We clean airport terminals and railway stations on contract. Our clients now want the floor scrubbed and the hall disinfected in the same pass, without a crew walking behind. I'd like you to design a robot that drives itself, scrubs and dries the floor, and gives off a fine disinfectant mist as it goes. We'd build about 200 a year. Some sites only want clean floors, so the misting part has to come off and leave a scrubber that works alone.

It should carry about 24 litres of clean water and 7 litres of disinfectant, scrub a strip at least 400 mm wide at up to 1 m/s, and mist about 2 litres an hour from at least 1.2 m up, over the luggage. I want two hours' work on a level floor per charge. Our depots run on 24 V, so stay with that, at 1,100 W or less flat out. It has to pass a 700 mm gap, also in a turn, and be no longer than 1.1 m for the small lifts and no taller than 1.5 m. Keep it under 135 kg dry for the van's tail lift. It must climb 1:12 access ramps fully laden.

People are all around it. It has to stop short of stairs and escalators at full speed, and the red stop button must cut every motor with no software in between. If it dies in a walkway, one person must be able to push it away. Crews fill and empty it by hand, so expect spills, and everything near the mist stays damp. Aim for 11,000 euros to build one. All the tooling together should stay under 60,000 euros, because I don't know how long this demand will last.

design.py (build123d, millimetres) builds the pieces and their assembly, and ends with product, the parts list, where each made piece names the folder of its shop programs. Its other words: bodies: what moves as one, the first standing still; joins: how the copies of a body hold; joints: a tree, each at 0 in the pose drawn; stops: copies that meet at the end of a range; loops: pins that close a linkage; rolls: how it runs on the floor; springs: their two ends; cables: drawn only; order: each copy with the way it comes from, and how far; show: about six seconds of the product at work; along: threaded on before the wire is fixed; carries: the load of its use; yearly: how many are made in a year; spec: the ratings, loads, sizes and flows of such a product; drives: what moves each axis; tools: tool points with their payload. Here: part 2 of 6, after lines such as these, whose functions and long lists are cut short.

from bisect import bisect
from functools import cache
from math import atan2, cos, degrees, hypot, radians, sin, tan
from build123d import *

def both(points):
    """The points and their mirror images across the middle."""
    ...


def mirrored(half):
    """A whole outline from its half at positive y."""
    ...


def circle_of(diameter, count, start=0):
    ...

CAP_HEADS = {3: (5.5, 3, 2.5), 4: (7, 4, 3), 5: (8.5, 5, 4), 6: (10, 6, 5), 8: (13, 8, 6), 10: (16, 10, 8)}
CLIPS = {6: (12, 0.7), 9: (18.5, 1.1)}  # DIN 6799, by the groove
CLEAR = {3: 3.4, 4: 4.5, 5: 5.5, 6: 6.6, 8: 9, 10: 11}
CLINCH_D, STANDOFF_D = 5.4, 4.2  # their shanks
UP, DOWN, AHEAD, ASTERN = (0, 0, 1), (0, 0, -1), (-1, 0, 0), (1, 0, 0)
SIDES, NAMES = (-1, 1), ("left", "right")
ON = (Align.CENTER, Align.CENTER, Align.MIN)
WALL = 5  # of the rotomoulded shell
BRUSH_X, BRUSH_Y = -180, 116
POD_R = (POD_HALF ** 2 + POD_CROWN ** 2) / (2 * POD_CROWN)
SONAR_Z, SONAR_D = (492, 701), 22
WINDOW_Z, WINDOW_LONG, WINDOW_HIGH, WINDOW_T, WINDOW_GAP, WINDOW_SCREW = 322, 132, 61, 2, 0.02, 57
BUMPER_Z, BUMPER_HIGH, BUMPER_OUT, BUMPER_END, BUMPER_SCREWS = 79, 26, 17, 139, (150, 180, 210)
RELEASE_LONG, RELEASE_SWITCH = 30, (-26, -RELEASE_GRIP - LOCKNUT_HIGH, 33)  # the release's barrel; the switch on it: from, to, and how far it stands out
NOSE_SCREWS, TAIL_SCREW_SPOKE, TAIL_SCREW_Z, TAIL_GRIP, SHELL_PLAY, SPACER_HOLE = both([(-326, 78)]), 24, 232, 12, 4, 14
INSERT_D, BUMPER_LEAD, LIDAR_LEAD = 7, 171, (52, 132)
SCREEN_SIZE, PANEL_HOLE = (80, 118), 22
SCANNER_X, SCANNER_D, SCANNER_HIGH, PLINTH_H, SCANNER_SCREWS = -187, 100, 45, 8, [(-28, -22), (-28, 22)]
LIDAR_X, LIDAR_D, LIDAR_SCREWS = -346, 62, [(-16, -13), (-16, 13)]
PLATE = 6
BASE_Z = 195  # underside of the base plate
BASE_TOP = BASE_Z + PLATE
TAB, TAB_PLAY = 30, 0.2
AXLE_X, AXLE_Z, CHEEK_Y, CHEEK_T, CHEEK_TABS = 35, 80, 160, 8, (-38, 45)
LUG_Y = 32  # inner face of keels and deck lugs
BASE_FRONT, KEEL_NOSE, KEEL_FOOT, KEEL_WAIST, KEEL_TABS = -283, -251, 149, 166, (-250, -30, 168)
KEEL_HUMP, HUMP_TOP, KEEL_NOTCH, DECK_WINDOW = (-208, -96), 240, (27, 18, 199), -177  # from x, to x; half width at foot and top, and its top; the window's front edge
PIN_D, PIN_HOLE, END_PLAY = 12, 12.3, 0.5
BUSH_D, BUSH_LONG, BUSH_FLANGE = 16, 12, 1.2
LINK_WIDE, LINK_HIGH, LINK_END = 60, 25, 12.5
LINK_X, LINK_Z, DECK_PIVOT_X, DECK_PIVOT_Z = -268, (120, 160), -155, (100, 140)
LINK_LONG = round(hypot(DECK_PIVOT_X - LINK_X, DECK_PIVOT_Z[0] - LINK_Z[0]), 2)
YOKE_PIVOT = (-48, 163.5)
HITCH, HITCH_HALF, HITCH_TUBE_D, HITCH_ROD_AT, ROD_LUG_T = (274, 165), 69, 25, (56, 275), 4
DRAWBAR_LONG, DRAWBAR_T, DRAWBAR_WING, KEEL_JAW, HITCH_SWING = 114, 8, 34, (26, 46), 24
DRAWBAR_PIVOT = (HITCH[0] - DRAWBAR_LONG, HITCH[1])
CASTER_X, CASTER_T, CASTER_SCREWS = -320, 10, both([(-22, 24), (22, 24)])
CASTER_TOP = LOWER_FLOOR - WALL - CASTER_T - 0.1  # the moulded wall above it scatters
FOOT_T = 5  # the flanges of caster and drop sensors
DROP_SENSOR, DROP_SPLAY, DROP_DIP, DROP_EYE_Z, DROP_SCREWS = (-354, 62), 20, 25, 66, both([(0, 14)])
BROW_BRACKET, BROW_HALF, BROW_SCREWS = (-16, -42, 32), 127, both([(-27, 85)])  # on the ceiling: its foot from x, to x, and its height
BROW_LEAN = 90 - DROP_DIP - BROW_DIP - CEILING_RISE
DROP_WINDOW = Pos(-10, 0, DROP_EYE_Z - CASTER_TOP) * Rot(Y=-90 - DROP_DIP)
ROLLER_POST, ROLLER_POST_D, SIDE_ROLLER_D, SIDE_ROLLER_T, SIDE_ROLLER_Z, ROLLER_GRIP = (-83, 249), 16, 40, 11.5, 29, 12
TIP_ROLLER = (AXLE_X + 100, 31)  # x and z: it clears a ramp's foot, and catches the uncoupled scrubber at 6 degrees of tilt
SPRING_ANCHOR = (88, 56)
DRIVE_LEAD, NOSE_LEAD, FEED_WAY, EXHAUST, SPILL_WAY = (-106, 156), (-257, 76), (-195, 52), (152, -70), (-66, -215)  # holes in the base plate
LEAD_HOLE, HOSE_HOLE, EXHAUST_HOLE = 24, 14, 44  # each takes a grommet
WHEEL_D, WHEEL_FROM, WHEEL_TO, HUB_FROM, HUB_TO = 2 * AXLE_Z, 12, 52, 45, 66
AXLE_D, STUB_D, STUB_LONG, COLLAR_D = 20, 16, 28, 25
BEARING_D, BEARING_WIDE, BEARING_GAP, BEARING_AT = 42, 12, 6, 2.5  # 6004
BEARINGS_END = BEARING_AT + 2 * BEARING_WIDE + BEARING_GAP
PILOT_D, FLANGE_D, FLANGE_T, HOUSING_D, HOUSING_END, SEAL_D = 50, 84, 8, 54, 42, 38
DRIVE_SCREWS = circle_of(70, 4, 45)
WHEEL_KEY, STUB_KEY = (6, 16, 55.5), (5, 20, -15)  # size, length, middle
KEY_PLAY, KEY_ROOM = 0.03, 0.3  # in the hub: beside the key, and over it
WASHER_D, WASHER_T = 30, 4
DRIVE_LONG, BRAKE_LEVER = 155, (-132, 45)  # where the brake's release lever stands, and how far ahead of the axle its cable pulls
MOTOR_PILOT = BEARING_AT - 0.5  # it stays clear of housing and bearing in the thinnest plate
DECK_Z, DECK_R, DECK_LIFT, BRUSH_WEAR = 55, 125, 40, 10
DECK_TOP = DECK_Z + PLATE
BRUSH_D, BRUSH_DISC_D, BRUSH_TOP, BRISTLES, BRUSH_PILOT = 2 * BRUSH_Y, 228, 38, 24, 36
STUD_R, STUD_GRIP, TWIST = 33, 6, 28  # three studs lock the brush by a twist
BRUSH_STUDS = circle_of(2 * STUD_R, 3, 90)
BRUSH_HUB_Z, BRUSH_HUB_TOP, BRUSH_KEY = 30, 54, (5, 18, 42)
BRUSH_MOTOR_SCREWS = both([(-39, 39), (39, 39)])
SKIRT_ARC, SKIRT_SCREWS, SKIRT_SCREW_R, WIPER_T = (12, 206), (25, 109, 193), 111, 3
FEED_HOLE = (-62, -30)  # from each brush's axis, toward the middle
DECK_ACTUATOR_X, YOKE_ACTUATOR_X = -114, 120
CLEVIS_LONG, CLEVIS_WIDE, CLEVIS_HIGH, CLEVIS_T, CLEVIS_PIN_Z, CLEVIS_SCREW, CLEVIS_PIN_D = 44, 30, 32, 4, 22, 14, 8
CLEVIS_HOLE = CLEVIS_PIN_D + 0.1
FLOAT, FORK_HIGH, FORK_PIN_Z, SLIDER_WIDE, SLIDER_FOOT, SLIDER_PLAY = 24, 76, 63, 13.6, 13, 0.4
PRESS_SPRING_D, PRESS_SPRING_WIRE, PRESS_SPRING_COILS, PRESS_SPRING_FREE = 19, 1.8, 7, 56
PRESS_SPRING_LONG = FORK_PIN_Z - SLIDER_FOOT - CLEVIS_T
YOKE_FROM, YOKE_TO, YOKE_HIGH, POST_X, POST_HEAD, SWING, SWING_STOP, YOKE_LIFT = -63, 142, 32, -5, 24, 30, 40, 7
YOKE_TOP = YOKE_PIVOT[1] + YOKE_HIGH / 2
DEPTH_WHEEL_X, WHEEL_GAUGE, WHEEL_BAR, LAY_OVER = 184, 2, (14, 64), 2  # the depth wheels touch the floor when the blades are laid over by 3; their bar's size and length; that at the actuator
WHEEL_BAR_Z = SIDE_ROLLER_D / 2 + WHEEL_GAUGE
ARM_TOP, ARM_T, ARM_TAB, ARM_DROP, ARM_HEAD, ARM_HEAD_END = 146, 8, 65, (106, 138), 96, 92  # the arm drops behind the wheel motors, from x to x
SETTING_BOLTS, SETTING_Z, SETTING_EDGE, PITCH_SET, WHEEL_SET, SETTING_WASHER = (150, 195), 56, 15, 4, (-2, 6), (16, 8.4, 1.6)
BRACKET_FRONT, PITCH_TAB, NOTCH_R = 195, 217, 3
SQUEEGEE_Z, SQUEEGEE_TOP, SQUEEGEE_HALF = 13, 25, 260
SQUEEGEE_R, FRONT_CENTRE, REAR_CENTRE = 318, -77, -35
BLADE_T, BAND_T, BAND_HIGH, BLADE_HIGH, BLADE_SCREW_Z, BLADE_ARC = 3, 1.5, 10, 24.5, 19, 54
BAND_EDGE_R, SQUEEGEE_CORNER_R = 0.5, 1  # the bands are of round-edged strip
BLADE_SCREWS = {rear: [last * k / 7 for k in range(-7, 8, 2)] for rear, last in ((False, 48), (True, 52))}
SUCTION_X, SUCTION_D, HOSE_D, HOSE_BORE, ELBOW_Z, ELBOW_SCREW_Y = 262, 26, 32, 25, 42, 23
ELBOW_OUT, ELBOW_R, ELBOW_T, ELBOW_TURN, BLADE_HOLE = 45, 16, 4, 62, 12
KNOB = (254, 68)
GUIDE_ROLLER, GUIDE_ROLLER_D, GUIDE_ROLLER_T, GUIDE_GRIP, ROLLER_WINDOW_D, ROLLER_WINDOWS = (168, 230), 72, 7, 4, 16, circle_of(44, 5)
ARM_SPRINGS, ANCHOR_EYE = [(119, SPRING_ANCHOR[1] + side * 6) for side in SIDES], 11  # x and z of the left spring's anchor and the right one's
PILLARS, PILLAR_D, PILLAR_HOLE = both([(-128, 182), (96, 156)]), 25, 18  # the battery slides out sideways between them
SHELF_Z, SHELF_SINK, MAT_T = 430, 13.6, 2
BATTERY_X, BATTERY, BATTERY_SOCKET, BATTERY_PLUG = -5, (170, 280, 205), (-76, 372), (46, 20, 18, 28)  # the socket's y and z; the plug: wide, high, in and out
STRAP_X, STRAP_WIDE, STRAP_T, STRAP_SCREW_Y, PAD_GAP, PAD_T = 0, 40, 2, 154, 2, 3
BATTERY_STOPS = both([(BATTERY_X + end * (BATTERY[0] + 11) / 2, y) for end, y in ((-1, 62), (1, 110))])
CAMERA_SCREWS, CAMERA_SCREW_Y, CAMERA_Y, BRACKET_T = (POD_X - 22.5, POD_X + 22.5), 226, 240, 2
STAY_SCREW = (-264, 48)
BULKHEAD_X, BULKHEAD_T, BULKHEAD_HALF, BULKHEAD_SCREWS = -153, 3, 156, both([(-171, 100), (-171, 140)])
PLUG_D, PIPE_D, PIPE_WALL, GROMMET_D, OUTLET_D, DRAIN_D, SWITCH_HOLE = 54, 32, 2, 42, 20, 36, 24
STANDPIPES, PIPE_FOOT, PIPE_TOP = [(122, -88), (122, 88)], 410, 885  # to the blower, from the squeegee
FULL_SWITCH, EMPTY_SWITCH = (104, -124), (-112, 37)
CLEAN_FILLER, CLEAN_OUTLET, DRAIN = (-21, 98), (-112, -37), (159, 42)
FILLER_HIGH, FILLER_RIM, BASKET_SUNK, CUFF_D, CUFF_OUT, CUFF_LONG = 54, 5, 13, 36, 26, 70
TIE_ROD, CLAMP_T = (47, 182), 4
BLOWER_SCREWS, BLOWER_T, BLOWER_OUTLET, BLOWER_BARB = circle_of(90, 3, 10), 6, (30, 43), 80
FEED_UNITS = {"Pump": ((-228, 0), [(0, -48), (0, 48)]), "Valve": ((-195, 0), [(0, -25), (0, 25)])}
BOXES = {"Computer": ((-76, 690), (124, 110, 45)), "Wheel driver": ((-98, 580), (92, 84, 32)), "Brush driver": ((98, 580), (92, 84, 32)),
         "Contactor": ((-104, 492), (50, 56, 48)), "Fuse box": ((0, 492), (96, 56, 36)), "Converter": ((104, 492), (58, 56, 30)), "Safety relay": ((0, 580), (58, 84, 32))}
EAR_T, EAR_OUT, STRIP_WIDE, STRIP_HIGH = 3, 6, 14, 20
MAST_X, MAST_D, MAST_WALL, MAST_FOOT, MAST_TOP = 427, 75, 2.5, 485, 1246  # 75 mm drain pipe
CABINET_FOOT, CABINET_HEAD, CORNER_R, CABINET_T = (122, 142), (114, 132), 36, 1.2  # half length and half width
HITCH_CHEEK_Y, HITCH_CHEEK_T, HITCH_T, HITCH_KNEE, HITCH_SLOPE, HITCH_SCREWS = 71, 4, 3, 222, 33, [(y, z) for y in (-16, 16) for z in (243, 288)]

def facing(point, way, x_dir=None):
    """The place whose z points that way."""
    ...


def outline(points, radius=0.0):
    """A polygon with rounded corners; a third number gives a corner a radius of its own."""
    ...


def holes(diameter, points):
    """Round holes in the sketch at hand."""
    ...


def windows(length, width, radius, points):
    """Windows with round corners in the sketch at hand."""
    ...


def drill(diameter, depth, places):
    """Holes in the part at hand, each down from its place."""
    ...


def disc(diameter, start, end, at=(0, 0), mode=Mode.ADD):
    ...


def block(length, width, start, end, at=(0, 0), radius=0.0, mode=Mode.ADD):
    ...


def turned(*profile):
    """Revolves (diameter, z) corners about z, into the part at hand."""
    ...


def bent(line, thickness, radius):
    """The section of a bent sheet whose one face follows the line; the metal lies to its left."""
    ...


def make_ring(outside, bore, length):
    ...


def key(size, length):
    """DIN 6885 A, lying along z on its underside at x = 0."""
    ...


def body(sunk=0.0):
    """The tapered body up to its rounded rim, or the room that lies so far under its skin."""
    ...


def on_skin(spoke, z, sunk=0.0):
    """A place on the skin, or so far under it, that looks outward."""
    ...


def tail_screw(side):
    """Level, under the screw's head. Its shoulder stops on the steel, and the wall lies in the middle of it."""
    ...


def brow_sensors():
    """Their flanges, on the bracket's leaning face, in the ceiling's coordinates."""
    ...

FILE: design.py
def make_pod_window():
    """Black acrylic that lets infrared through. It lies on the pod's curve, about the axis y at z = -POD_R."""
    half = degrees(WINDOW_LONG / 2 / POD_R)
    with BuildPart() as pane:
        with BuildSketch(Plane.XZ):
            with BuildLine():
                CenterArc((0, -POD_R), POD_R + WINDOW_T / 2 + WINDOW_GAP, 90 - half, 2 * half)
            trace(line_width=WINDOW_T)
        extrude(amount=WINDOW_HIGH / 2, both=True)
        drill(CLEAR[3], 8, [Pos(0, 0, -POD_R) * Rot(Y=degrees(end * WINDOW_SCREW / POD_R)) * Pos(0, 0, POD_R + 5) for end in SIDES])
    return pane.part


def make_scanner_plinth():
    with BuildPart() as plinth:
        turned((16, 0), (SCANNER_D, 0), (SCANNER_D, PLINTH_H - 1), (SCANNER_D - 2, PLINTH_H), (16, PLINTH_H))
        drill(CLEAR[5], PLINTH_H, [(x, y, PLINTH_H) for x, y in SCANNER_SCREWS])
    return plinth.part


def bumper():
    """A pressure-sensing rubber edge on its carrier, bent to the nose."""
    section = outline([(-BUMPER_HIGH / 2, -4, 0), (BUMPER_HIGH / 2, -4, 0), (BUMPER_HIGH / 2, BUMPER_OUT, 8), (-BUMPER_HIGH / 2, BUMPER_OUT, 8)])
    stations = [Plane(on_skin(180 + k * (180 - BUMPER_END) / 4, BUMPER_Z)) for k in range(-4, 5)]
    with BuildPart() as strip:
        loft([Plane(p.origin, x_dir=UP, z_dir=p.x_dir) * section for p in stations])
        add(body(-0.03), mode=Mode.SUBTRACT)
        drill(4, 11, [on_skin(spoke, BUMPER_Z, -10) for spoke in BUMPER_SCREWS])
    return strip.part


def scanner():
    with BuildPart() as unit:
        disc(SCANNER_D - 2, 0, SCANNER_HIGH)
        drill(5, 10, [facing((x, y, 0), DOWN) for x, y in SCANNER_SCREWS])
    return unit.part


def scanner_cap():
    """The metal cover over its window."""
    with BuildPart() as cap:
        disc(SCANNER_D - 2, SCANNER_HIGH, SCANNER_HIGH + 11)
        fillet(cap.edges().sort_by(Axis.Z)[-1], 3)
    return cap.part


def lidar():
    with BuildPart() as unit:
        disc(LIDAR_D, 0, 45)
        fillet(unit.edges().sort_by(Axis.Z)[-1], 4)
        drill(4, 11, [facing((x, y, 0), DOWN) for x, y in LIDAR_SCREWS])
    return unit.part


def sonar():
    """A cross of ribs guards its face."""
    with BuildPart() as unit:
        turned((0, -20), (SONAR_D - 2, -20), (SONAR_D, -19), (SONAR_D, 0.1), (SONAR_D + 7, 0.1), (SONAR_D + 5, 2.5), (19, 2.5), (19, 0.5), (0, 0.5))
        block(20, 3, 0.5, 2.5)
        block(3, 20, 0.5, 2.5)
    return unit.part


def panel_camera(size, radius, grip):
    """Pushed into its opening from outside; a spring barb at each end catches behind the wall, so far under the flange."""
    with BuildPart() as unit:
        block(size[0] - 0.3, size[1] - 0.3, -24, 0, radius=radius)
        block(size[0] + 4, size[1] + 4, 0, 1.5, radius=radius)
        barbs = [(side * (size[0] / 2 + out), -grip - down) for side in SIDES for out, down in ((0.7, 0), (0.7, 1), (-0.3, 6))[::side]]
        extrude(Plane.XZ * outline(barbs), amount=3, both=True)
        block(size[0] - 12, 12, 0.7, 1.5, radius=5, mode=Mode.SUBTRACT)
        for x, d in ((-size[0] / 4, 9), (0, 5), (size[0] / 4, 9)):
            disc(d, -0.8, 0.7, (x, 0), Mode.SUBTRACT)
    return unit.part


def panel_socket(out):
    """With its cap or its plug, which stands so far out."""
    with BuildPart() as unit:
        turned((0, -20), (PANEL_HOLE - 2, -20), (PANEL_HOLE, -16), (PANEL_HOLE, 0), (30, 0), (30, 3), (26, 3), (26, out - 2), (22, out), (0, out))
    return unit.part


def brake_release():
    """Pulled and turned, it holds both brakes open."""
    with BuildPart() as unit:
        turned((0, -RELEASE_LONG), (PANEL_HOLE - 2, -RELEASE_LONG), (PANEL_HOLE, RELEASE_SWITCH[0]), (PANEL_HOLE, 0), (30, 0), (30, 3), (12, 3), (12, 13), (34, 16), (34, 23), (30, 26), (0, 26))
    return unit.part


def release_switch():
    """Screwed onto the release's barrel, and jammed against its nut. The knob's rod forces its two contacts open in the first 2 mm of pull, before the brakes lift; rod and plunger are not drawn"""
    start, end, out = RELEASE_SWITCH
    with BuildPart() as unit:
        disc(PANEL_HOLE + 6, start, end)
        block(out, 20, start, end, (out / 2, 0), radius=2)
        disc(PANEL_HOLE, start, end, mode=Mode.SUBTRACT)
    return unit.part


def flanged_insert():
    """Its flange lies behind the wall, at z = 0; the screw comes from +z. The knurl on its shank is not drawn"""
    with BuildPart() as insert:
        turned((5, -1), (12, -1), (12, 0), (INSERT_D + 0.06, 0), (INSERT_D + 0.06, WALL - 0.8), (INSERT_D - 0.6, WALL - 0.3), (5, WALL - 0.3))
    return insert.part


def hose_clip():
    """On the skin at z = 0; the cuff lies along y."""
    with BuildPart() as clip:
        with BuildSketch(Plane.XZ):
            Rectangle(22, 12, align=(Align.CENTER, Align.MIN))
            with Locations((0, CUFF_OUT)):
                Circle(CUFF_D / 2 + 2.5)
                Circle(CUFF_D / 2 - 0.3, mode=Mode.SUBTRACT)
                Rectangle(CUFF_D - 5, CUFF_D, align=(Align.CENTER, Align.MIN), mode=Mode.SUBTRACT)
        extrude(amount=9, both=True)
        disc(CLEAR[5], 0, 4, mode=Mode.SUBTRACT)
        disc(11, 4, CUFF_OUT, mode=Mode.SUBTRACT)
    return clip.part


def drain_cuff():
    """Ends the drain hose above the water's level; its cap holds the vacuum."""
    end = CUFF_LONG / 2
    with BuildPart() as cuff:
        turned((HOSE_BORE, -end), (CUFF_D, -end), (CUFF_D, end - 14), (CUFF_D + 5, end - 14), (CUFF_D + 5, end), (0, end), (0, end - 4), (HOSE_BORE, end - 4))
    return cuff.part


def beacon_base():
    with BuildPart() as unit:
        turned((0, -22), (PANEL_HOLE, -22), (PANEL_HOLE, 0), (48, 0), (48, 20), (0, 20))
    return unit.part


def beacon_dome():
    with BuildPart() as unit:
        with Locations((0, 0, 16)):
            Sphere(23)
        split(bisect_by=Plane.XY.offset(20))
    return unit.part


def stop_button():
    with BuildPart() as unit:
        turned((0, -36), (PANEL_HOLE - 2, -36), (PANEL_HOLE - 2, -22), (PANEL_HOLE, -22), (PANEL_HOLE, 0), (29, 0), (29, 2), (18, 2), (18, 7), (30, 7), (31, 15), (24, 19), (0, 20))
    return unit.part


def key_switch():
    """With its key and the key's tag."""
    with BuildPart() as unit:
        turned((0, -30), (PANEL_HOLE - 2, -30), (PANEL_HOLE - 2, -22), (PANEL_HOLE, -22), (PANEL_HOLE, 0), (29, 0), (27, 10), (10, 12), (0, 12))
        with BuildSketch(Plane.XZ):
            add(outline([(-4, 11), (4, 11), (4, 16), (13, 20), (13, 38, 6), (-13, 38, 6), (-13, 20), (-4, 16)]))
            add(outline([(6, 27), (12, 31), (27, 8, 3), (18, 3, 3)]))
            windows(12, 4, 1.5, [(0, 33)])
        extrude(amount=3, both=True)
    return unit.part


def screen():
    with BuildPart() as unit:
        block(SCREEN_SIZE[0] - 10.4, SCREEN_SIZE[1] - 10.4, -22, 0, radius=6)
        block(*SCREEN_SIZE, 0, 5, radius=6)
        block(SCREEN_SIZE[0] - 16, SCREEN_SIZE[1] - 18, 4.5, 5, mode=Mode.SUBTRACT)
    return unit.part


# ---------------------------------------------------------------- chassis: a weldment, located by tabs in slots


def top_edge(start, end, tabs, top=BASE_Z):
    """An upright plate's upper edge from start to end, with the tabs that enter the plate above it."""
    high = top + PLATE - 1
    return [(start, top, 0), *(p for x in tabs for p in ((x - TAB / 2, top, 0), (x - TAB / 2, high, 0), (x + TAB / 2, high, 0), (x + TAB / 2, top, 0))), (end, top, 0)]


def tab_slots(points, thickness=PLATE):
    with Locations(*points):
        Rectangle(TAB + TAB_PLAY, thickness + TAB_PLAY, mode=Mode.SUBTRACT)


def make_base_plate():
    """The keels' humps come up along both sides of the deck actuator's window, and are welded to its edges."""
    (start, end), inner, outer = KEEL_HUMP, LUG_Y - TAB_PLAY / 2, LUG_Y + PLATE + TAB_PLAY / 2
    with BuildPart() as plate:
        with BuildSketch():
            add(outline([(x, y, r) for side in SIDES for x, y, r in [(x, side * y, r) for x, y, r in
                         [(BASE_FRONT, 120, 20), (-215, 192, 40), (-105, 212, 10), (-91, 259, 6), (45, 259, 12), (75, 196, 20), (150, 138, 30), (183, 98, 12), (192, 72, 20)]][::side]]))
            tab_slots(both([(x, CHEEK_Y + CHEEK_T / 2) for x in CHEEK_TABS]), CHEEK_T)
            tab_slots(both([(x, LUG_Y + PLATE / 2) for x in KEEL_TABS]))
            holes(104, both([(BRUSH_X, BRUSH_Y)]))
            add(outline(mirrored([(DECK_WINDOW, inner), (start - TAB_PLAY, inner), (start - TAB_PLAY, outer), (end + TAB_PLAY, outer)])), mode=Mode.SUBTRACT)
            windows(2 * KEEL_NOTCH[1], 2 * outer + 14, 6, [(DECK_PIVOT_X, 0)])
            windows(108, 2 * LUG_Y - 1, 4, [(93, 0)])
            holes(EXHAUST_HOLE, [EXHAUST])
            holes(LEAD_HOLE, both([DRIVE_LEAD, NOSE_LEAD]) + [SPILL_WAY])
            holes(HOSE_HOLE, both([FEED_WAY]))
            holes(CLEAR[8], both([ROLLER_POST]))
            holes(CLEAR[6], PILLARS)
            holes(6, BATTERY_STOPS + both([(STRAP_X, STRAP_SCREW_Y)]))
            holes(5, both([(x, CAMERA_SCREW_Y) for x in CAMERA_SCREWS] + [STAY_SCREW]))
            holes(4, [(x + dx, y + dy) for (x, y), screws in FEED_UNITS.values() for dx, dy in screws])
        extrude(amount=PLATE)
    return plate.part


def make_cheek():
    """Carries a wheel drive, and on its heel a tip roller."""
    x, z = TIP_ROLLER
    with BuildPart() as cheek:
        with BuildSketch():
            add(outline([*top_edge(-70, 82, CHEEK_TABS), (AXLE_X + 62, 84, 25), (x + 12, z + 11, 10), (x + 12, z - 11, 10), (x - 20, z - 11, 20), (AXLE_X + 45, AXLE_Z - 44, 20),
                         (AXLE_X - 48, AXLE_Z - 44, 25), (AXLE_X - 48, 125, 30)]))
            holes(PILOT_D + 0.2, [(AXLE_X, AXLE_Z)])
            holes(CLEAR[6], shifted((AXLE_X, AXLE_Z), DRIVE_SCREWS))
            holes(5, [SPRING_ANCHOR])
            holes(6, [TIP_ROLLER])
        extrude(amount=CHEEK_T)
    return cheek.part


def make_keel():
    """One plate from the caster to the drawbar, whose stops are the jaws of its tail. It is notched for the lifted deck's lug, and keeps its depth there by a hump through the base plate:
    1 kN on the caster gives 50 MPa."""
    c, s = cos(radians(HITCH_SWING)), sin(radians(HITCH_SWING))
    jaw = lambda reach, side: (DRAWBAR_PIVOT[0] + reach * c - DRAWBAR_T / 2 * s, DRAWBAR_PIVOT[1] + side * (reach * s + DRAWBAR_T / 2 * c))
    (root, tip), (front, back), (wide, narrow, high) = KEEL_JAW, KEEL_HUMP, KEEL_NOTCH
    end, chin, foot, shoulder = jaw(tip, -1)[0], jaw(tip, -1)[1] - 12, CASTER_TOP + CASTER_T, BASE_TOP + 9
    slope = HUMP_TOP - shoulder
    with BuildPart() as keel:
        with BuildSketch():
            add(outline([*top_edge(BASE_FRONT, front, KEEL_TABS[:1]), (front, shoulder, 6), (front + slope, HUMP_TOP, 20), (back - slope, HUMP_TOP, 20), (back, shoulder, 6),
                         *top_edge(back, end, KEEL_TABS[1:]), (*jaw(tip, 1), 2), (*jaw(root, 1), 4), (*jaw(root, -1), 4), (*jaw(tip, -1), 2), (end, chin, 6), (170, chin, 20),
                         (120, KEEL_WAIST, 20), (-18, KEEL_WAIST, 12), (-33, KEEL_FOOT, 8),
                         (DECK_PIVOT_X + wide, KEEL_FOOT, 12), (DECK_PIVOT_X + narrow, high, 14), (DECK_PIVOT_X - narrow, high, 14), (DECK_PIVOT_X - wide, KEEL_FOOT, 12),
                         (KEEL_NOSE, KEEL_FOOT, 20), (KEEL_NOSE, foot, 0), (BASE_FRONT, foot, 0)]))
            holes(PIN_HOLE, [*((LINK_X, z) for z in LINK_Z), YOKE_PIVOT, DRAWBAR_PIVOT])
        extrude(amount=PLATE)
    return keel.part


def drop_sensor_place(side):
    return Pos(DROP_SENSOR[0], side * DROP_SENSOR[1], CASTER_TOP) * Rot(Z=-side * DROP_SPLAY)


def make_caster_plate():
    """The shell's lower slot lies on it. It narrows a little ahead of the keels."""
    with BuildPart() as plate:
        with BuildSketch():
            add(outline(mirrored([(-373, 35), (-357, 91), (-313, 91), (-306, 43), (KEEL_NOSE, 43), (KEEL_NOSE, LUG_Y), (LINK_X - 6, LUG_Y)]), 4))
            holes(6, [(CASTER_X + x, y) for x, y in CASTER_SCREWS])
            holes(CLEAR[4], [(LIDAR_X + x, y) for x, y in LIDAR_SCREWS])
            holes(CLEAR[5], NOSE_SCREWS)
            holes(4, both([tuple((drop_sensor_place(1) * Pos(at)).position)[:2] for at in DROP_SCREWS]))
        extrude(amount=CASTER_T)
    return plate.part


def tail_tab(side):
    """Upright on the base plate, with its outer face toward the shell."""
    return tail_screw(side) * Pos(0, BASE_TOP - TAIL_SCREW_Z, -TAIL_GRIP - PLATE)


def make_tail_tab():
    with BuildPart() as tab:
        with BuildSketch():
            add(outline([(-11, 0, 0), (11, 0, 0), (11, TAIL_SCREW_Z - BASE_TOP + 11, 8), (-11, TAIL_SCREW_Z - BASE_TOP + 11, 8)]))
            holes(6, [(0, TAIL_SCREW_Z - BASE_TOP)])
        extrude(amount=PLATE)
    return tab.part


def hitch_rod_ends():
    """Its eyes: between the lugs, and in the mister's clevis."""
    x = MAST_X - CABINET_FOOT[0] - HITCH_T - CLEVIS_PIN_Z
    return [Vector(at, *HITCH_ROD_AT) for at in (x - DRAWBAR_LONG, x)]


def make_rod_lug():
    """Two stand on the base plate and hold the hitch rod between them."""
    x, _, z = hitch_rod_ends()[0]
    with BuildPart() as lug:
        with BuildSketch():
            add(outline([(x - 30, BASE_TOP, 0), (x + 18, BASE_TOP, 0), (x + 12, z + 12, 10), (x - 12, z + 12, 10)]))
            holes(CLEVIS_PIN_D + 0.3, [(x, z)])
        extrude(amount=ROD_LUG_T)
    return lug.part


def hitch_rod():
    """Along x from its front eye. Its length is set so that the cabinet stands plumb."""
    with BuildPart() as rod:
        with Locations(Rot(Y=90)):
            Cylinder(4, DRAWBAR_LONG, align=ON)
        with Locations(*(Pos(x, 0, 0) * Rot(Y=90) for x in (20, DRAWBAR_LONG - 20))):
            Cylinder(6.25, 28)
        for x in (0, DRAWBAR_LONG):
            actuator_eye(x)
    return rod.part


def make_drawbar():
    """Welded between its eye, at the origin, and the hitch tube; its wings lie in the keels' jaws."""
    start, end, neck = HITCH_TUBE_D / 2, DRAWBAR_LONG - HITCH_TUBE_D / 2, LINK_WIDE / 2 - 2
    with BuildPart() as bar:
        with BuildSketch():
            add(outline(mirrored([(start, neck, 0), (DRAWBAR_WING, neck, 3), (DRAWBAR_WING, LUG_Y + PLATE + 6, 4), (end, HITCH_HALF - 10, 0)])))
        extrude(amount=DRAWBAR_T)
    return bar.part


def bushed_tube(half):
    with BuildPart() as tube:
        turned((BUSH_D, -half), (HITCH_TUBE_D, -half), (HITCH_TUBE_D, half), (BUSH_D, half))
    return tube.part


def make_hitch_tube():
    return bushed_tube(HITCH_HALF)


def make_drawbar_eye():
    return bushed_tube(LINK_WIDE / 2)


def make_bush():
    """Its flange stands on z = 0."""
    with BuildPart() as bush:
        turned((PIN_D + 0.1, -BUSH_LONG), (BUSH_D - 0.9, -BUSH_LONG), (BUSH_D + 0.08, 1 - BUSH_LONG), (BUSH_D + 0.08, 0), (22, 0), (22, BUSH_FLANGE),
               (PIN_D + 0.9, BUSH_FLANGE), (PIN_D + 0.1, BUSH_FLANGE - 0.4))
    return bush.part


def headed_pin(d, grip, groove, head=0):
    """Its head stands on z = 0; an E-clip sits beyond the grip."""
    near = -grip - END_PLAY
    far, head = near - CLIPS[groove][1] - 0.2, head or d + 4
    with BuildPart() as pin:
        turned((0, far - 3), (d - 1.65, far - 3), (d - 0.05, far - 2.2), (d - 0.05, far), (groove, far), (groove, near), (d - 0.05, near), (d - 0.05, 0),
               (head, 0), (head, 2.5), (head - 1, 3), (0, 3))
    return pin.part


def make_pivot_pin():
    return headed_pin(PIN_D, 2 * (LUG_Y + PLATE), 9)


def make_hitch_pin():
    return headed_pin(PIN_D, 2 * (HITCH_CHEEK_Y + HITCH_CHEEK_T), 9)


def make_clevis_pin():
    return headed_pin(CLEVIS_PIN_D, CLEVIS_WIDE, 6)


def make_swing_post():
    """Its wide head is welded under the arm's head."""
    return headed_pin(PIN_D, YOKE_TOP + BUSH_FLANGE - END_PLAY - ARM_TOP + ARM_T, 9, POST_HEAD)

def make_roller_post():
    """Hangs from the base plate at z = 0."""
    foot = SIDE_ROLLER_Z - BASE_Z
    with BuildPart() as post:
        turned((0, foot - 4), (7, foot - 4), (8, foot - 3.5), (8, foot - 1.1), (6, foot - 1.1), (6, foot - 0.2), (8, foot - 0.2), (8, foot + SIDE_ROLLER_T + 0.3),
               (ROLLER_POST_D, foot + SIDE_ROLLER_T + 0.3), (ROLLER_POST_D, -0.5), (ROLLER_POST_D - 1, 0), (0, 0))
        drill(8, 22, [(0, 0, 0)])
    return post.part


def make_side_roller():
    """It also serves as the squeegee's depth wheel and as the tip roller."""
    with BuildPart() as roller:
        turned((8.2, 0), (SIDE_ROLLER_D - 3, 0), (SIDE_ROLLER_D, 1.5), (SIDE_ROLLER_D, SIDE_ROLLER_T - 1.5), (SIDE_ROLLER_D - 3, SIDE_ROLLER_T), (8.2, SIDE_ROLLER_T))
    return roller.part


def plate_grommet(hole, bore, plate=PLATE):
    """z = 0 is the plate's underside."""
    with BuildPart() as grommet:
        turned((bore, -2), (hole, -2), (hole + 2, 0), (hole + 0.04, 0), (hole + 0.04, plate), (hole + 5, plate), (hole + 3, plate + 2), (bore, plate + 2))
    return grommet.part


# ---------------------------------------------------------------- wheel drives


def drive(side):
    """z runs outward along the axle from the cheek's inner face; x is up."""
    return facing((AXLE_X, side * CHEEK_Y, AXLE_Z), (0, side, 0), UP)


def key_seat(d, size):
    """How far from the axis a key's underside lies, by DIN 6885."""
    return d / 2 - {5: 3, 6: 3.5}[size]


def seated_key(d, sizes):
    return Pos(key_seat(d, sizes[0]), 0, sizes[2])


def hub_keyway(d, size, start, end):
    block(size + KEY_ROOM, size + KEY_PLAY, start, end, (key_seat(d, size) + (size + KEY_ROOM) / 2, 0), mode=Mode.SUBTRACT)


def make_bearing_housing():
    back = CHEEK_T + FLANGE_T
    with BuildPart() as housing:
        turned((BEARING_D + 1, BEARING_AT), (PILOT_D - 1, BEARING_AT), (PILOT_D, BEARING_AT + 0.5), (PILOT_D, CHEEK_T), (FLANGE_D, CHEEK_T), (FLANGE_D, back), (HOUSING_D, back),
               (HOUSING_D, HOUSING_END - 1), (HOUSING_D - 2, HOUSING_END), (SEAL_D, HOUSING_END), (SEAL_D, BEARINGS_END), (BEARING_D, BEARINGS_END), (BEARING_D, BEARING_AT + 0.5))
        drill(CLEAR[6], FLANGE_T, [(x, y, back) for x, y in DRIVE_SCREWS])
    return housing.part


def make_axle():
    end = HUB_TO - 0.5
    with BuildPart() as axle:
        turned((0, -STUB_LONG), (STUB_D - 2, -STUB_LONG), (STUB_D - 0.02, 1 - STUB_LONG), (STUB_D - 0.02, -0.5), (COLLAR_D, -0.5), (COLLAR_D, BEARING_AT),
               (AXLE_D + 0.01, BEARING_AT), (AXLE_D + 0.01, BEARINGS_END), (AXLE_D - 0.02, BEARINGS_END + 0.5), (AXLE_D - 0.02, end - 1), (AXLE_D - 2, end), (0, end))
        drill(8, 24, [(0, 0, end)])
        for d, sizes in ((AXLE_D, WHEEL_KEY), (STUB_D, STUB_KEY)):
            add(seated_key(d, sizes) * key(*sizes[:2]), mode=Mode.SUBTRACT)
    return axle.part


def make_inner_spacer():
    return make_ring(COLLAR_D, AXLE_D + 0.2, BEARING_GAP)


def make_outer_spacer():
    return make_ring(BEARING_D - 0.2, 36, BEARING_GAP)


def make_seal_sleeve():
    long = HUB_FROM - BEARINGS_END
    with BuildPart() as sleeve:
        turned((AXLE_D + 0.1, 0), (COLLAR_D - 0.8, 0), (COLLAR_D, 1), (COLLAR_D, long), (AXLE_D + 0.1, long))
    return sleeve.part


def make_end_washer():
    return make_ring(WASHER_D, 8.5, WASHER_T)


def lip_seal():
    with BuildPart() as seal:
        turned((SEAL_D + 0.04, 0), (SEAL_D + 0.04, 7), (COLLAR_D + 2, 7), (COLLAR_D + 0.06, 2), (COLLAR_D + 2, 0), (COLLAR_D + 5, 5), (SEAL_D - 3, 5), (SEAL_D - 3, 0))
    return seal.part


def drive_wheel():
    """Dished, so that its tread runs over the bearings."""
    with BuildPart() as wheel:
        turned((AXLE_D, HUB_FROM), (64, HUB_FROM), (80, WHEEL_FROM + 20), (120, WHEEL_FROM + 18), (126, WHEEL_FROM), (WHEEL_D, WHEEL_FROM), (WHEEL_D, WHEEL_TO), (126, WHEEL_TO),
               (120, WHEEL_TO - 6), (84, WHEEL_TO - 4), (44, HUB_TO), (AXLE_D, HUB_TO))
        fillet(wheel.edges().filter_by(GeomType.CIRCLE).group_by(SortBy.RADIUS)[-1], 7)
        hub_keyway(AXLE_D, WHEEL_KEY[0], HUB_FROM, HUB_TO)
    return wheel.part


def wheel_gearmotor():
    """Planetary gearbox, brushless motor, brake and encoder in one case."""
    with BuildPart() as case:
        turned((0, -DRIVE_LONG), (70, -DRIVE_LONG), (72, -118), (80, -118), (80, -62), (FLANGE_D, -62), (FLANGE_D, 0), (PILOT_D, 0), (PILOT_D, MOTOR_PILOT),
               (36, MOTOR_PILOT), (36, 0), (28.2, 0), (28.2, -32.1), (0, -32.1))
        block(20, 10, BRAKE_LEVER[0] - 2, BRAKE_LEVER[0] + 2, (BRAKE_LEVER[1] - 6, 0), radius=3)
        drill(6, 12, [(x, y, 0) for x, y in DRIVE_SCREWS])
    return case.part


def wheel_gear_output():
    with BuildPart() as sleeve:
        turned((0, -32), (28, -32), (28, -1), (STUB_D, -1), (STUB_D, -29), (0, -29))
        hub_keyway(STUB_D, STUB_KEY[0], -29, -1)
    return sleeve.part


# ---------------------------------------------------------------- casters: the fork trails toward +x


def caster_fork(top, wheel_d, wide, trail):
    axle, out = wheel_d / 2, wide / 2 + 1
    with BuildPart() as fork:
        with BuildSketch(Plane.XZ):
            add(outline([(-20, top - 7), (trail + 4, top - 7), (trail + 10, axle - 8, 8), (trail - 10, axle - 8, 8)]))
        extrude(amount=out + 2.5, both=True)
        block(120, 2 * out, 0, top - 9.5, mode=Mode.SUBTRACT)
        disc(2 * out + 8, top - 7, top - 0.1)
        disc(12.2, top - 8.1, top, mode=Mode.SUBTRACT)
        disc(20.2, top - 8.1, top - 4.9, mode=Mode.SUBTRACT)
        with Locations(Pos(trail, 0, axle) * Rot(X=90)):
            Cylinder(4, 2 * out + 2)
            with Locations((0, 0, out + 4), (0, 0, -out - 4)):
                Cylinder(6, 3)
    return fork.part


def king_pin(top):
    disc(12, top - 5, top)
    disc(20, top - 8, top - 5)


def caster_wheel(d, wide, twin=False):
    with BuildPart() as wheel:
        waist = [(d, -1.5, 2), (d - 12, -0.8, 0), (d - 12, 0.8, 0), (d, 1.5, 2)] * twin
        revolve(Plane.XZ * outline([(x / 2, z, r) for x, z, r in [(8.1, -wide / 2, 0), (d, -wide / 2, 4), *waist, (d, wide / 2, 4), (8.1, wide / 2, 0)]]), Axis.Z)
    return wheel.part


FRONT_CASTER = (CASTER_TOP - 9, 70, 26, 20)  # top of the fork, wheel, its width, trail


def front_caster_plate():
    with BuildPart() as plate:
        block(60, 64, CASTER_TOP - FOOT_T, CASTER_TOP, radius=6)
        disc(42, FRONT_CASTER[0], CASTER_TOP - FOOT_T)
        king_pin(FRONT_CASTER[0])
        drill(CLEAR[6], FOOT_T, [(x, y, CASTER_TOP) for x, y in CASTER_SCREWS])
    return plate.part


def drop_sensor():
    """Hangs from its flange at z = 0; its window looks toward -x and down."""
    eye = DROP_EYE_Z - CASTER_TOP
    with BuildPart() as unit:
        block(24, 17, eye - 7, 0, (-2, 0), radius=2)
        split(bisect_by=Plane(DROP_WINDOW), keep=Keep.BOTTOM)
        block(14, 38, -FOOT_T, 0, radius=3)
        drill(9, 1, [DROP_WINDOW])
        drill(CLEAR[4], FOOT_T, [(x, y, 0) for x, y in DROP_SCREWS])
    return unit.part


def make_brow_bracket():
    """Stands inside the brow, on the recess's ceiling, and carries the four far drop sensors."""
    back, front, high = BROW_BRACKET
    top = (front + high * sin(radians(BROW_LEAN)), WALL + high * cos(radians(BROW_LEAN)))
    with BuildPart() as bracket:
        extrude(Plane.XZ * bent([top, (front, WALL), (back, WALL)], BRACKET_T, BRACKET_T), amount=BROW_HALF, both=True)
        drill(CLINCH_D, BRACKET_T, brow_nuts())
    return bracket.part


def brow_nuts():
    """Behind the sensors, then on the foot."""
    return [*(sensor * Pos(x, y, BRACKET_T) for sensor in brow_sensors() for x, y in DROP_SCREWS), *(Pos(x, y, WALL + BRACKET_T) for x, y in BROW_SCREWS)]


# ---------------------------------------------------------------- brush deck and its lift


def skirt_screws():
    return [(SKIRT_SCREW_R * cos(radians(a)), SKIRT_SCREW_R * sin(radians(a))) for a in SKIRT_SCREWS]


def make_deck_plate():
    about = lambda points: both([(BRUSH_X + x, BRUSH_Y + y) for x, y in points])
    with BuildPart() as deck:
        with BuildSketch():
            with Locations(*about([(0, 0)])):
                Circle(DECK_R)
            with Locations((-166, 0)):
                Rectangle(160, 120)
            windows(100, 116, 6, [(-296, 0)])
            holes(27, about([(0, 0)]))
            holes(6, about(BRUSH_MOTOR_SCREWS))
            holes(CLEAR[5], about(skirt_screws()))
            holes(HOSE_HOLE, about([FEED_HOLE]))
            holes(5, [(DECK_ACTUATOR_X + end * CLEVIS_SCREW, 0) for end in SIDES])
            tab_slots(both([(DECK_PIVOT_X, LUG_Y + PLATE / 2)]))
        extrude(amount=PLATE)
    return deck.part


def make_deck_lug():
    top, tab = DECK_PIVOT_Z[1] + 14, TAB / 2
    with BuildPart() as lug:
        with BuildSketch():
            add(outline([(-30, DECK_TOP), (-tab, DECK_TOP), (-tab, DECK_Z + 1), (tab, DECK_Z + 1), (tab, DECK_TOP), (30, DECK_TOP), (14, top, 10), (-14, top, 10)]))
            holes(PIN_HOLE, [(0, z) for z in DECK_PIVOT_Z])
        extrude(amount=PLATE)
    return lug.part


def make_deck_link():
    with BuildPart() as link:
        with Locations((LINK_LONG / 2, 0, 0)):
            Box(LINK_LONG + 2 * LINK_END, LINK_WIDE, LINK_HIGH)
        drill(BUSH_D, LINK_WIDE, [facing((x, LINK_WIDE / 2, 0), (0, 1, 0)) for x in (0, LINK_LONG)])
    return link.part


def channel(high):
    """A length of aluminium channel with its two screw holes, its back on z = 0, into the part at hand."""
    block(CLEVIS_LONG, CLEVIS_WIDE, 0, high)
    block(CLEVIS_LONG, CLEVIS_WIDE - 2 * CLEVIS_T, CLEVIS_T, high, mode=Mode.SUBTRACT)
    drill(CLEAR[5], CLEVIS_T, [(end * CLEVIS_SCREW, 0, CLEVIS_T) for end in SIDES])


def make_clevis():
    with BuildPart() as clevis:
        channel(CLEVIS_HIGH)
        drill(CLEVIS_HOLE, CLEVIS_WIDE, [facing((0, CLEVIS_WIDE / 2, CLEVIS_PIN_Z), (0, 1, 0))])
    return clevis.part


def upright_slot(wide, foot, top):
    with BuildSketch(Plane.XZ) as slot:
        with Locations((0, (foot + top) / 2)):
            SlotOverall(top - foot, wide, rotation=90)
    return slot.sketch


def fork_slot():
    return upright_slot(SLIDER_WIDE + SLIDER_PLAY, FORK_PIN_Z - SLIDER_FOOT - FLOAT, FORK_PIN_Z + SLIDER_WIDE / 2)


def make_float_fork():
    """The slider runs in its slots. The spring stands between its walls and its screws' heads."""
    with BuildPart() as fork:
        channel(FORK_HIGH)
        extrude(fork_slot(), amount=CLEVIS_WIDE, both=True, mode=Mode.SUBTRACT)
    return fork.part


def make_slider():
    """Its ears hold the actuator's pin, at the origin; the spring bears under its bridge."""
    between_ears, bridge = CLEVIS_WIDE - 2 * CLEVIS_T - 0.2, -9.5
    with BuildPart() as slider:
        extrude(upright_slot(SLIDER_WIDE, -SLIDER_FOOT, SLIDER_WIDE / 2), amount=CLEVIS_WIDE / 2, both=True)
        block(SLIDER_WIDE, between_ears - 1, -SLIDER_FOOT, bridge)
        block(SLIDER_WIDE, between_ears, bridge, SLIDER_WIDE, mode=Mode.SUBTRACT)
        turned((0, -SLIDER_FOOT - 4), (SLIDER_WIDE - 3, -SLIDER_FOOT - 4), (SLIDER_WIDE - 0.2, -SLIDER_FOOT - 2), (SLIDER_WIDE - 0.2, -SLIDER_FOOT), (0, -SLIDER_FOOT))
        drill(CLEVIS_PIN_D + 0.3, CLEVIS_WIDE, [facing((0, CLEVIS_WIDE / 2, 0), (0, 1, 0))])
    return slider.part


def make_pressure_spring():
    return make_ring(PRESS_SPRING_D, PRESS_SPRING_D - 2 * PRESS_SPRING_WIRE, PRESS_SPRING_LONG)


def actuator_eye(x=0):
    with Locations(Pos(x, 0, 0) * Rot(X=90)):
        Cylinder(9, CLEVIS_WIDE - 2 * CLEVIS_T - 0.6)
        Cylinder(CLEVIS_PIN_D / 2 + 0.03, CLEVIS_WIDE, mode=Mode.SUBTRACT)


def actuator_case(shut):
    """Hangs from its eye at the origin; shut is the length between the eyes, drawn in. The motor lies toward +x."""
    with BuildPart() as case:
        block(14, 18, -16, 0)
        block(74, 36, -42, -16, (19, 0), radius=17)
        disc(34, -118, -42, (38, 0))
        disc(30, 20 - shut, -42)
        disc(20.1, 20 - shut, -50, mode=Mode.SUBTRACT)
        actuator_eye()
    return case.part


def actuator_rod(shut):
    with BuildPart() as rod:
        block(14, 14, 0, 14)
        disc(20, 14, shut - 50)
        actuator_eye()
    return rod.part


def make_brush_hub():
    """In the machine's heights."""
    with BuildPart() as hub:
        turned((STUB_D + 0.02, BRUSH_HUB_Z), (BRUSH_PILOT - 2.2, BRUSH_HUB_Z), (BRUSH_PILOT - 0.2, BRUSH_HUB_Z + 1), (BRUSH_PILOT - 0.2, BRUSH_TOP), (84, BRUSH_TOP), (84, BRUSH_TOP + 11),
               (34, BRUSH_TOP + 11), (34, BRUSH_HUB_TOP), (STUB_D + 0.02, BRUSH_HUB_TOP))
        hub_keyway(STUB_D, BRUSH_KEY[0], BRUSH_HUB_Z, BRUSH_HUB_TOP)
        drill(6, 11, [(x, y, BRUSH_TOP + 11) for x, y in BRUSH_STUDS])
    return hub.part


def brush():
    """Each stud enters the middle of a keyhole and snaps into the end that it drives toward. The gutter leads the solution down among the bristles."""
    web = BRUSH_TOP - STUD_GRIP + 0.3
    with BuildPart() as unit:
        turned((BRUSH_PILOT, BRISTLES), (49, BRISTLES), (49, web), (83, web), (83, BRISTLES), (116, BRISTLES), (110, 0), (BRUSH_D, 0), (BRUSH_DISC_D, BRISTLES), (BRUSH_DISC_D, BRUSH_TOP - 4),
               (BRUSH_DISC_D - 8, BRUSH_TOP), (152, BRUSH_TOP), (156, web), (124, web), (120, BRUSH_TOP), (BRUSH_PILOT, BRUSH_TOP))
        with BuildSketch() as keyhole:
            with BuildLine(mode=Mode.PRIVATE) as way:
                CenterArc((0, 0), STUD_R, 90 - TWIST, 2 * TWIST)
            SlotArc(way.wire(), 8.2)
            with Locations((0, STUD_R)):
                Circle(7.5)
            for end in SIDES:
                holes(4, circle_of(2 * STUD_R + 11.2, 1, 90 + end * (TWIST - 4)))
        for k in range(3):
            extrude(Rot(Z=120 * k) * Pos(0, 0, web) * keyhole.sketch, amount=STUD_GRIP, mode=Mode.SUBTRACT)
        drill(10, web, [(x, y, web) for x, y in circle_of(142, 8)])
    return unit.part


def brush_gearmotor():
    with BuildPart() as case:
        block(94, 94, DECK_TOP, DECK_TOP + 10, radius=8)
        turned((0, DECK_TOP + 10), (90, DECK_TOP + 10), (90, DECK_TOP + 60), (80, DECK_TOP + 60), (80, DECK_TOP + 164), (70, DECK_TOP + 170), (0, DECK_TOP + 170))
        disc(24.2, DECK_TOP, DECK_TOP + 30, mode=Mode.SUBTRACT)
        disc(30.2, DECK_TOP + 20, DECK_TOP + 30, mode=Mode.SUBTRACT)
        drill(CLEAR[6], 10, [(x, y, DECK_TOP + 10) for x, y in BRUSH_MOTOR_SCREWS])
    return case.part


def brush_gear_output():
    foot = BRUSH_HUB_Z + 0.5
    with BuildPart() as shaft:
        turned((0, foot), (STUB_D - 1, foot), (STUB_D, foot + 0.5), (STUB_D, BRUSH_HUB_TOP), (24, BRUSH_HUB_TOP), (24, DECK_TOP + 20.1), (30, DECK_TOP + 20.1), (30, DECK_TOP + 29.9), (0, DECK_TOP + 29.9))
        drill(8, 19, [facing((0, 0, foot), DOWN)])
        add(seated_key(STUB_D, BRUSH_KEY) * key(BRUSH_KEY[0] - 0.02, BRUSH_KEY[1]), mode=Mode.SUBTRACT)
    return shaft.part


def splash_skirt():
    """A rubber wiper on its curved carrier, down to the floor; it flares as the bristles wear, and is changed with them. It is symmetric about +x."""
    half = (SKIRT_ARC[1] - SKIRT_ARC[0]) / 2
    with BuildPart() as skirt:
        revolve(Rot(Z=-half) * (Plane.XZ * outline([(DECK_R - WIPER_T, 0), (DECK_R, 0), (DECK_R, DECK_Z), (104, DECK_Z), (104, DECK_Z - 8), (DECK_R - WIPER_T, DECK_Z - 8)])), Axis.Z, 2 * half)
        drill(5, 8, [Rot(Z=a - SKIRT_SCREWS[1]) * Pos(SKIRT_SCREW_R, 0, DECK_Z) for a in SKIRT_SCREWS])
    return skirt.part


# ---------------------------------------------------------------- squeegee


def make_yoke():
    """The origin is on its hinge."""
    x, top = YOKE_PIVOT[0], YOKE_HIGH / 2
    with BuildPart() as yoke:
        block(YOKE_TO - YOKE_FROM, LINK_WIDE, -top, top, ((YOKE_FROM + YOKE_TO) / 2 - x, 0))
        drill(BUSH_D, LINK_WIDE, [facing((0, LINK_WIDE / 2, 0), (0, 1, 0))])
        drill(BUSH_D, YOKE_HIGH, [(POST_X - x, 0, top)])
        drill(5, 15, [(YOKE_ACTUATOR_X + end * CLEVIS_SCREW - x, 0, top) for end in SIDES])
        drill(6, 18, [facing((POST_X + SWING_STOP - x, 0, -top), DOWN)])
    return yoke.part


ELBOW = Pos(SUCTION_X, 0, SQUEEGEE_TOP + PLATE) * Rot(Z=ELBOW_TURN)
ELBOW_SCREWS = [ELBOW * Pos(0, side * ELBOW_SCREW_Y, ELBOW_T) for side in SIDES]


def make_arm_head():
    """The swing post is welded into it, and the trailing arm under it; the ends of its slot are the swing's stops."""
    play = degrees(0.3 / SWING_STOP)
    with BuildPart() as head:
        with BuildSketch():
            add(outline(mirrored([(POST_X - 22, 24, 15), (POST_X + 22, ARM_HEAD / 2, 20), (POST_X + 46, ARM_HEAD / 2, 12), (ARM_HEAD_END, 14, 8)])))
            holes(PIN_D + 0.2, [(POST_X, 0)])
            tab_slots([(ARM_TAB, 0)], ARM_T)
            with BuildLine(mode=Mode.PRIVATE) as way:
                CenterArc((POST_X, 0), SWING_STOP, play - SWING, 2 * (SWING - play))
            SlotArc(way.wire(), CAP_HEADS[6][0] + 0.6, mode=Mode.SUBTRACT)
        extrude(amount=ARM_T)
    return head.part


def make_trailing_arm():
    """In the robot's x and z. It stands on edge, and has no bend."""
    (front, back), under, end = ARM_DROP, ARM_TOP - ARM_T, SETTING_BOLTS[1] + SETTING_EDGE
    foot, top = SETTING_Z - SETTING_EDGE, SETTING_Z + SETTING_EDGE
    with BuildPart() as arm:
        with BuildSketch():
            add(outline([*top_edge(ARM_TAB - TAB / 2 - 4, back, [ARM_TAB], under)[:-1], (back, under, 40), (back, top, 12), (end, top, 12), (end, foot, 12), (front, foot, 10),
                         (front, under - 12, 36), (ARM_TAB - TAB / 2 - 4, under - 8, 4)]))
            holes(CLEAR[8], [(x, SETTING_Z) for x in SETTING_BOLTS])
            holes(5, ARM_SPRINGS)
        extrude(amount=ARM_T)
    return arm.part


def make_squeegee_bracket():
    """The knobs hold the squeegee under it; the suction hose leaves through its notch."""
    with BuildPart() as bracket:
        with BuildSketch() as plan:
            add(outline(mirrored([(BRACKET_FRONT, 26, 6), (228, 26, 12), (242, KNOB[1] + 12, 10), (268, KNOB[1] + 12, 8), (292, 12, 15)])))
            holes(CLEAR[8], both([KNOB]))
            with Locations(Pos(SUCTION_X, 0) * Rot(Z=ELBOW_TURN) * Pos(ELBOW_OUT, 0)):
                SlotCenterToCenter(2 * ELBOW_OUT, SUCTION_D + 0.5, mode=Mode.SUBTRACT)
            fillet(plan.vertices().sort_by_distance((ELBOW * Pos(ELBOW_OUT, 0)).position)[:2], NOTCH_R)
            holes(4, [tuple(place.position)[:2] for place in ELBOW_SCREWS])
            tab_slots([(PITCH_TAB, -(ARM_T + PLATE) / 2)])
        extrude(amount=PLATE)
    return bracket.part


def make_pitch_lug():
    """In the robot's x and z. Welded into the bracket; it turns about the rear bolt, and the front one clamps it in its arc."""
    (clamp, pivot), seat = SETTING_BOLTS, SQUEEGEE_TOP + PLATE
    foot, top, start, end = SETTING_Z - SETTING_EDGE, SETTING_Z + SETTING_EDGE, PITCH_TAB - TAB / 2, PITCH_TAB + TAB / 2
    with BuildPart() as lug:
        with BuildSketch():
            add(outline([(clamp - 13, foot, 8), (BRACKET_FRONT + 2, foot, 6), (BRACKET_FRONT + 2, seat), (start, seat), (start, SQUEEGEE_TOP + 1), (end, SQUEEGEE_TOP + 1),
                         (end, seat + 8, 6), (pivot + 8, top, 12), (clamp - 13, top, 8)]))
            holes(CLEAR[8], [(pivot, SETTING_Z)])
            with BuildLine(mode=Mode.PRIVATE) as way:
                CenterArc((pivot, SETTING_Z), pivot - clamp, 180 - PITCH_SET, 2 * PITCH_SET)
            SlotArc(way.wire(), CLEAR[8], mode=Mode.SUBTRACT)
        extrude(amount=PLATE)
    return lug.part


def make_wheel_carrier():
    """In the robot's x and z. The wheel bar is welded under it; its slots set the depth wheels' height."""
    (down, up), seat, half = WHEEL_SET, WHEEL_BAR_Z + WHEEL_BAR[0] / 2, WHEEL_BAR[0] / 2
    front, back, foot, top = SETTING_BOLTS[0] - 13, SETTING_BOLTS[1] + 13, SETTING_Z - up - 12, SETTING_Z - down + 12
    with BuildPart() as carrier:
        with BuildSketch():
            add(outline([(front, foot), (DEPTH_WHEEL_X - half, foot), (DEPTH_WHEEL_X - half, seat, 0), (DEPTH_WHEEL_X + half, seat, 0), (DEPTH_WHEEL_X + half, foot),
                         (back, foot), (back, top), (front, top)], 6))
            with Locations(*((x, SETTING_Z - (up + down) / 2) for x in SETTING_BOLTS)):
                SlotCenterToCenter(up - down, CLEAR[8], rotation=90, mode=Mode.SUBTRACT)
        extrude(amount=PLATE)
    return carrier.part


def make_wheel_bar():
    """Welded under the wheel carrier; a depth wheel's screw goes into each end."""
    size, long = WHEEL_BAR
    with BuildPart() as bar:
        Box(size, size, long)
        drill(6, PILLAR_HOLE, [facing((0, 0, side * long / 2), (0, 0, side)) for side in SIDES])
    return bar.part


def on_arc(rear, angle, out=0.0):
    """A place on the squeegee's rear or front edge that looks away from it."""
    way = Vector(cos(radians(angle)), sin(radians(angle)), 0)
    sign = 1 if rear else -1
    return facing(Vector(REAR_CENTRE if rear else FRONT_CENTRE, 0, BLADE_SCREW_Z) + way * (SQUEEGEE_R + sign * out), way * sign)


def make_squeegee_body():
    with BuildPart() as bar:
        with BuildSketch(Plane.XY.offset(SQUEEGEE_Z)) as plan:
            with Locations((REAR_CENTRE, 0)):
                Circle(SQUEEGEE_R)
            holes(2 * SQUEEGEE_R, [(FRONT_CENTRE, 0)])
            Rectangle(800, 2 * SQUEEGEE_HALF, mode=Mode.INTERSECT)
            rows = plan.vertices().group_by(Axis.Y)
            fillet(rows[0] + rows[-1], SQUEEGEE_CORNER_R)
            holes(SUCTION_D, [(SUCTION_X, 0)])
            holes(8, both([KNOB]))
            holes(6, both([GUIDE_ROLLER]))
        extrude(amount=SQUEEGEE_TOP - SQUEEGEE_Z)
        drill(4, BLADE_HOLE + 1, [on_arc(rear, a, 1) for rear, angles in BLADE_SCREWS.items() for a in angles])
    return bar.part


def curved_strip(rear, out, thick, foot, top, notched=False, edge_r=0.0):
    """A blade or its band, so far out from the squeegee's edge."""
    sign, centre = (1, REAR_CENTRE) if rear else (-1, FRONT_CENTRE)
    with BuildPart() as strip:
        with BuildSketch(Plane.XY.offset(foot)):
            with BuildLine():
                CenterArc((centre, 0), SQUEEGEE_R + sign * (out + thick / 2), -BLADE_ARC, 2 * BLADE_ARC)
            trace(line_width=thick)
        extrude(amount=top - foot)
        if edge_r:
            fillet(strip.edges().sort_by(SortBy.LENGTH)[-4:], edge_r)
        drill(CLEAR[4], 12, [on_arc(rear, a, 8) for a in BLADE_SCREWS[rear]])
        if notched:
            with Locations(*(Pos(centre, 0) * Rot(Z=a) * Pos(SQUEEGEE_R, 0) for a in range(-36, 37, 12))):
                Box(20, 6, 12, mode=Mode.SUBTRACT)
    return strip.part


def make_front_blade():
    """Its notches let the water in."""
    return curved_strip(False, 0, BLADE_T, 0, BLADE_HIGH, notched=True)


def make_rear_blade():
    return curved_strip(True, 0, BLADE_T, 0, BLADE_HIGH)


def make_front_band():
    return curved_strip(False, BLADE_T, BAND_T, BLADE_SCREW_Z - BAND_HIGH / 2, BLADE_SCREW_Z + BAND_HIGH / 2, edge_r=BAND_EDGE_R)


def make_rear_band():
    return curved_strip(True, BLADE_T, BAND_T, BLADE_SCREW_Z - BAND_HIGH / 2, BLADE_SCREW_Z + BAND_HIGH / 2, edge_r=BAND_EDGE_R)


def make_suction_elbow():
    """Its flange lies on the bracket at z = 0; its spigot, along x, takes a hose of 25 mm bore."""
    high = ELBOW_Z - SQUEEGEE_TOP - PLATE
    with BuildPart() as elbow:
        with BuildLine() as way:
            FilletPolyline((0, 0, -12), (0, 0, high), (ELBOW_OUT, 0, high), radius=ELBOW_R)
        with BuildSketch(Plane.XY.offset(-12)):
            Circle(SUCTION_D / 2 - 0.2)
        sweep(path=way.wire())
        block(30, 2 * ELBOW_SCREW_Y + 11, 0, ELBOW_T, radius=8)
        with BuildSketch(Plane.XY.offset(-12)):
            Circle(SUCTION_D / 2 - 2.2)
        sweep(path=way.wire(), mode=Mode.SUBTRACT)
        drill(CLEAR[4], ELBOW_T, [(0, side * ELBOW_SCREW_Y, ELBOW_T) for side in SIDES])
    return elbow.part


def make_guide_roller():
    """Low enough to pass under the shell's skirt; its screw's head is sunk in it."""
    d, top, seat = GUIDE_ROLLER_D, GUIDE_ROLLER_T, GUIDE_GRIP - 0.3
    with BuildPart() as roller:
        turned((8.2, 0), (d - 2, 0), (d, 1), (d, top - 1), (d - 2, top), (18, top), (18, seat), (8.2, seat))
        drill(ROLLER_WINDOW_D, top, [(x, y, top) for x, y in ROLLER_WINDOWS])
    return roller.part


def spring_anchor():
    """A threaded post; the spring's hook goes through its cross hole."""
    with BuildPart() as anchor:
        with BuildSketch():
            RegularPolygon(4, 6, major_radius=False)
        extrude(amount=3)
        disc(5, -PLATE, ANCHOR_EYE + 2.5)
        drill(2.5, 6, [facing((3, 0, ANCHOR_EYE), ASTERN)])
    return anchor.part


def star_knob():
    with BuildPart() as knob:
        turned((0, -20), (6.4, -20), (8, -19), (8, 0), (14, 0), (18, 12), (40, 14), (40, 23), (0, 25))
        drill(10, 20, [(x, y, 28) for x, y in circle_of(45, 7)])
    return knob.part


# ---------------------------------------------------------------- tower


def make_pillar():
    with BuildPart() as pillar:
        disc(PILLAR_D, 0, SHELF_Z - BASE_TOP)
        drill(6, PILLAR_HOLE, [facing((0, 0, 0), DOWN), facing((0, 0, SHELF_Z - BASE_TOP), UP)])
    return pillar.part


def shelf_screws():
    """Those of the two clevises and the blower."""
    return [(x + end * CLEVIS_SCREW, 0) for x in (DECK_ACTUATOR_X, YOKE_ACTUATOR_X) for end in SIDES] + shifted(STANDPIPES[0], BLOWER_SCREWS)


def tank_ports():
    holes(GROMMET_D + 14, STANDPIPES)
    holes(OUTLET_D + 10, [CLEAN_OUTLET])
    holes(SWITCH_HOLE + 10, [EMPTY_SWITCH])
    holes(DRAIN_D + 10, [DRAIN])


def make_shelf():
    with BuildPart() as shelf:
        with BuildSketch():
            add(outline(mirrored([(-186, 156, 15), (-148, 198, 30), (60, 197, 30), (128, 154, 60), (195, 62, 60)])))
            tank_ports()
            windows(18, 120, 8, [(-171, 0)])
            holes(6, both([TIE_ROD]) + BULKHEAD_SCREWS)
            holes(5, shelf_screws())
        extrude(amount=PLATE)
        with Locations(*((x, y, PLATE) for x, y in PILLARS)):
            CounterSinkHole(CLEAR[6] / 2, SHELF_SINK / 2, counter_sink_angle=90)
    return shelf.part


def make_tank_mat():
    """The tanks are clamped down on it, and don't slide."""
    with BuildPart() as mat:
        with BuildSketch():
            add(outline(mirrored([(-142, 172), (92, 172), (128, 148), (192, 60)]), 15))
            tank_ports()
            holes(9, shelf_screws())
        extrude(amount=MAT_T)
    return mat.part


def make_battery_strap():
    half, top = BATTERY[1] / 2 + 0.5, BATTERY[2] + PAD_GAP
    with BuildPart() as strap:
        extrude(Plane.YZ * bent([(-half - 24, 0), (-half, 0), (-half, top), (half, top), (half, 0), (half + 24, 0)], STRAP_T, STRAP_T), amount=STRAP_WIDE / 2, both=True)
        drill(CLEAR[6], STRAP_T, [(0, side * STRAP_SCREW_Y, STRAP_T) for side in SIDES])
    return strap.part


def strap_pad():
    """Drawn at its free thickness."""
    with BuildPart() as pad:
        block(STRAP_WIDE, 30, -PAD_T, 0)
    return pad.part


def box_screws(name):
    (y, z), (wide, _, _) = BOXES[name]
    return [(y + end * (wide / 2 + EAR_OUT), z) for end in SIDES]
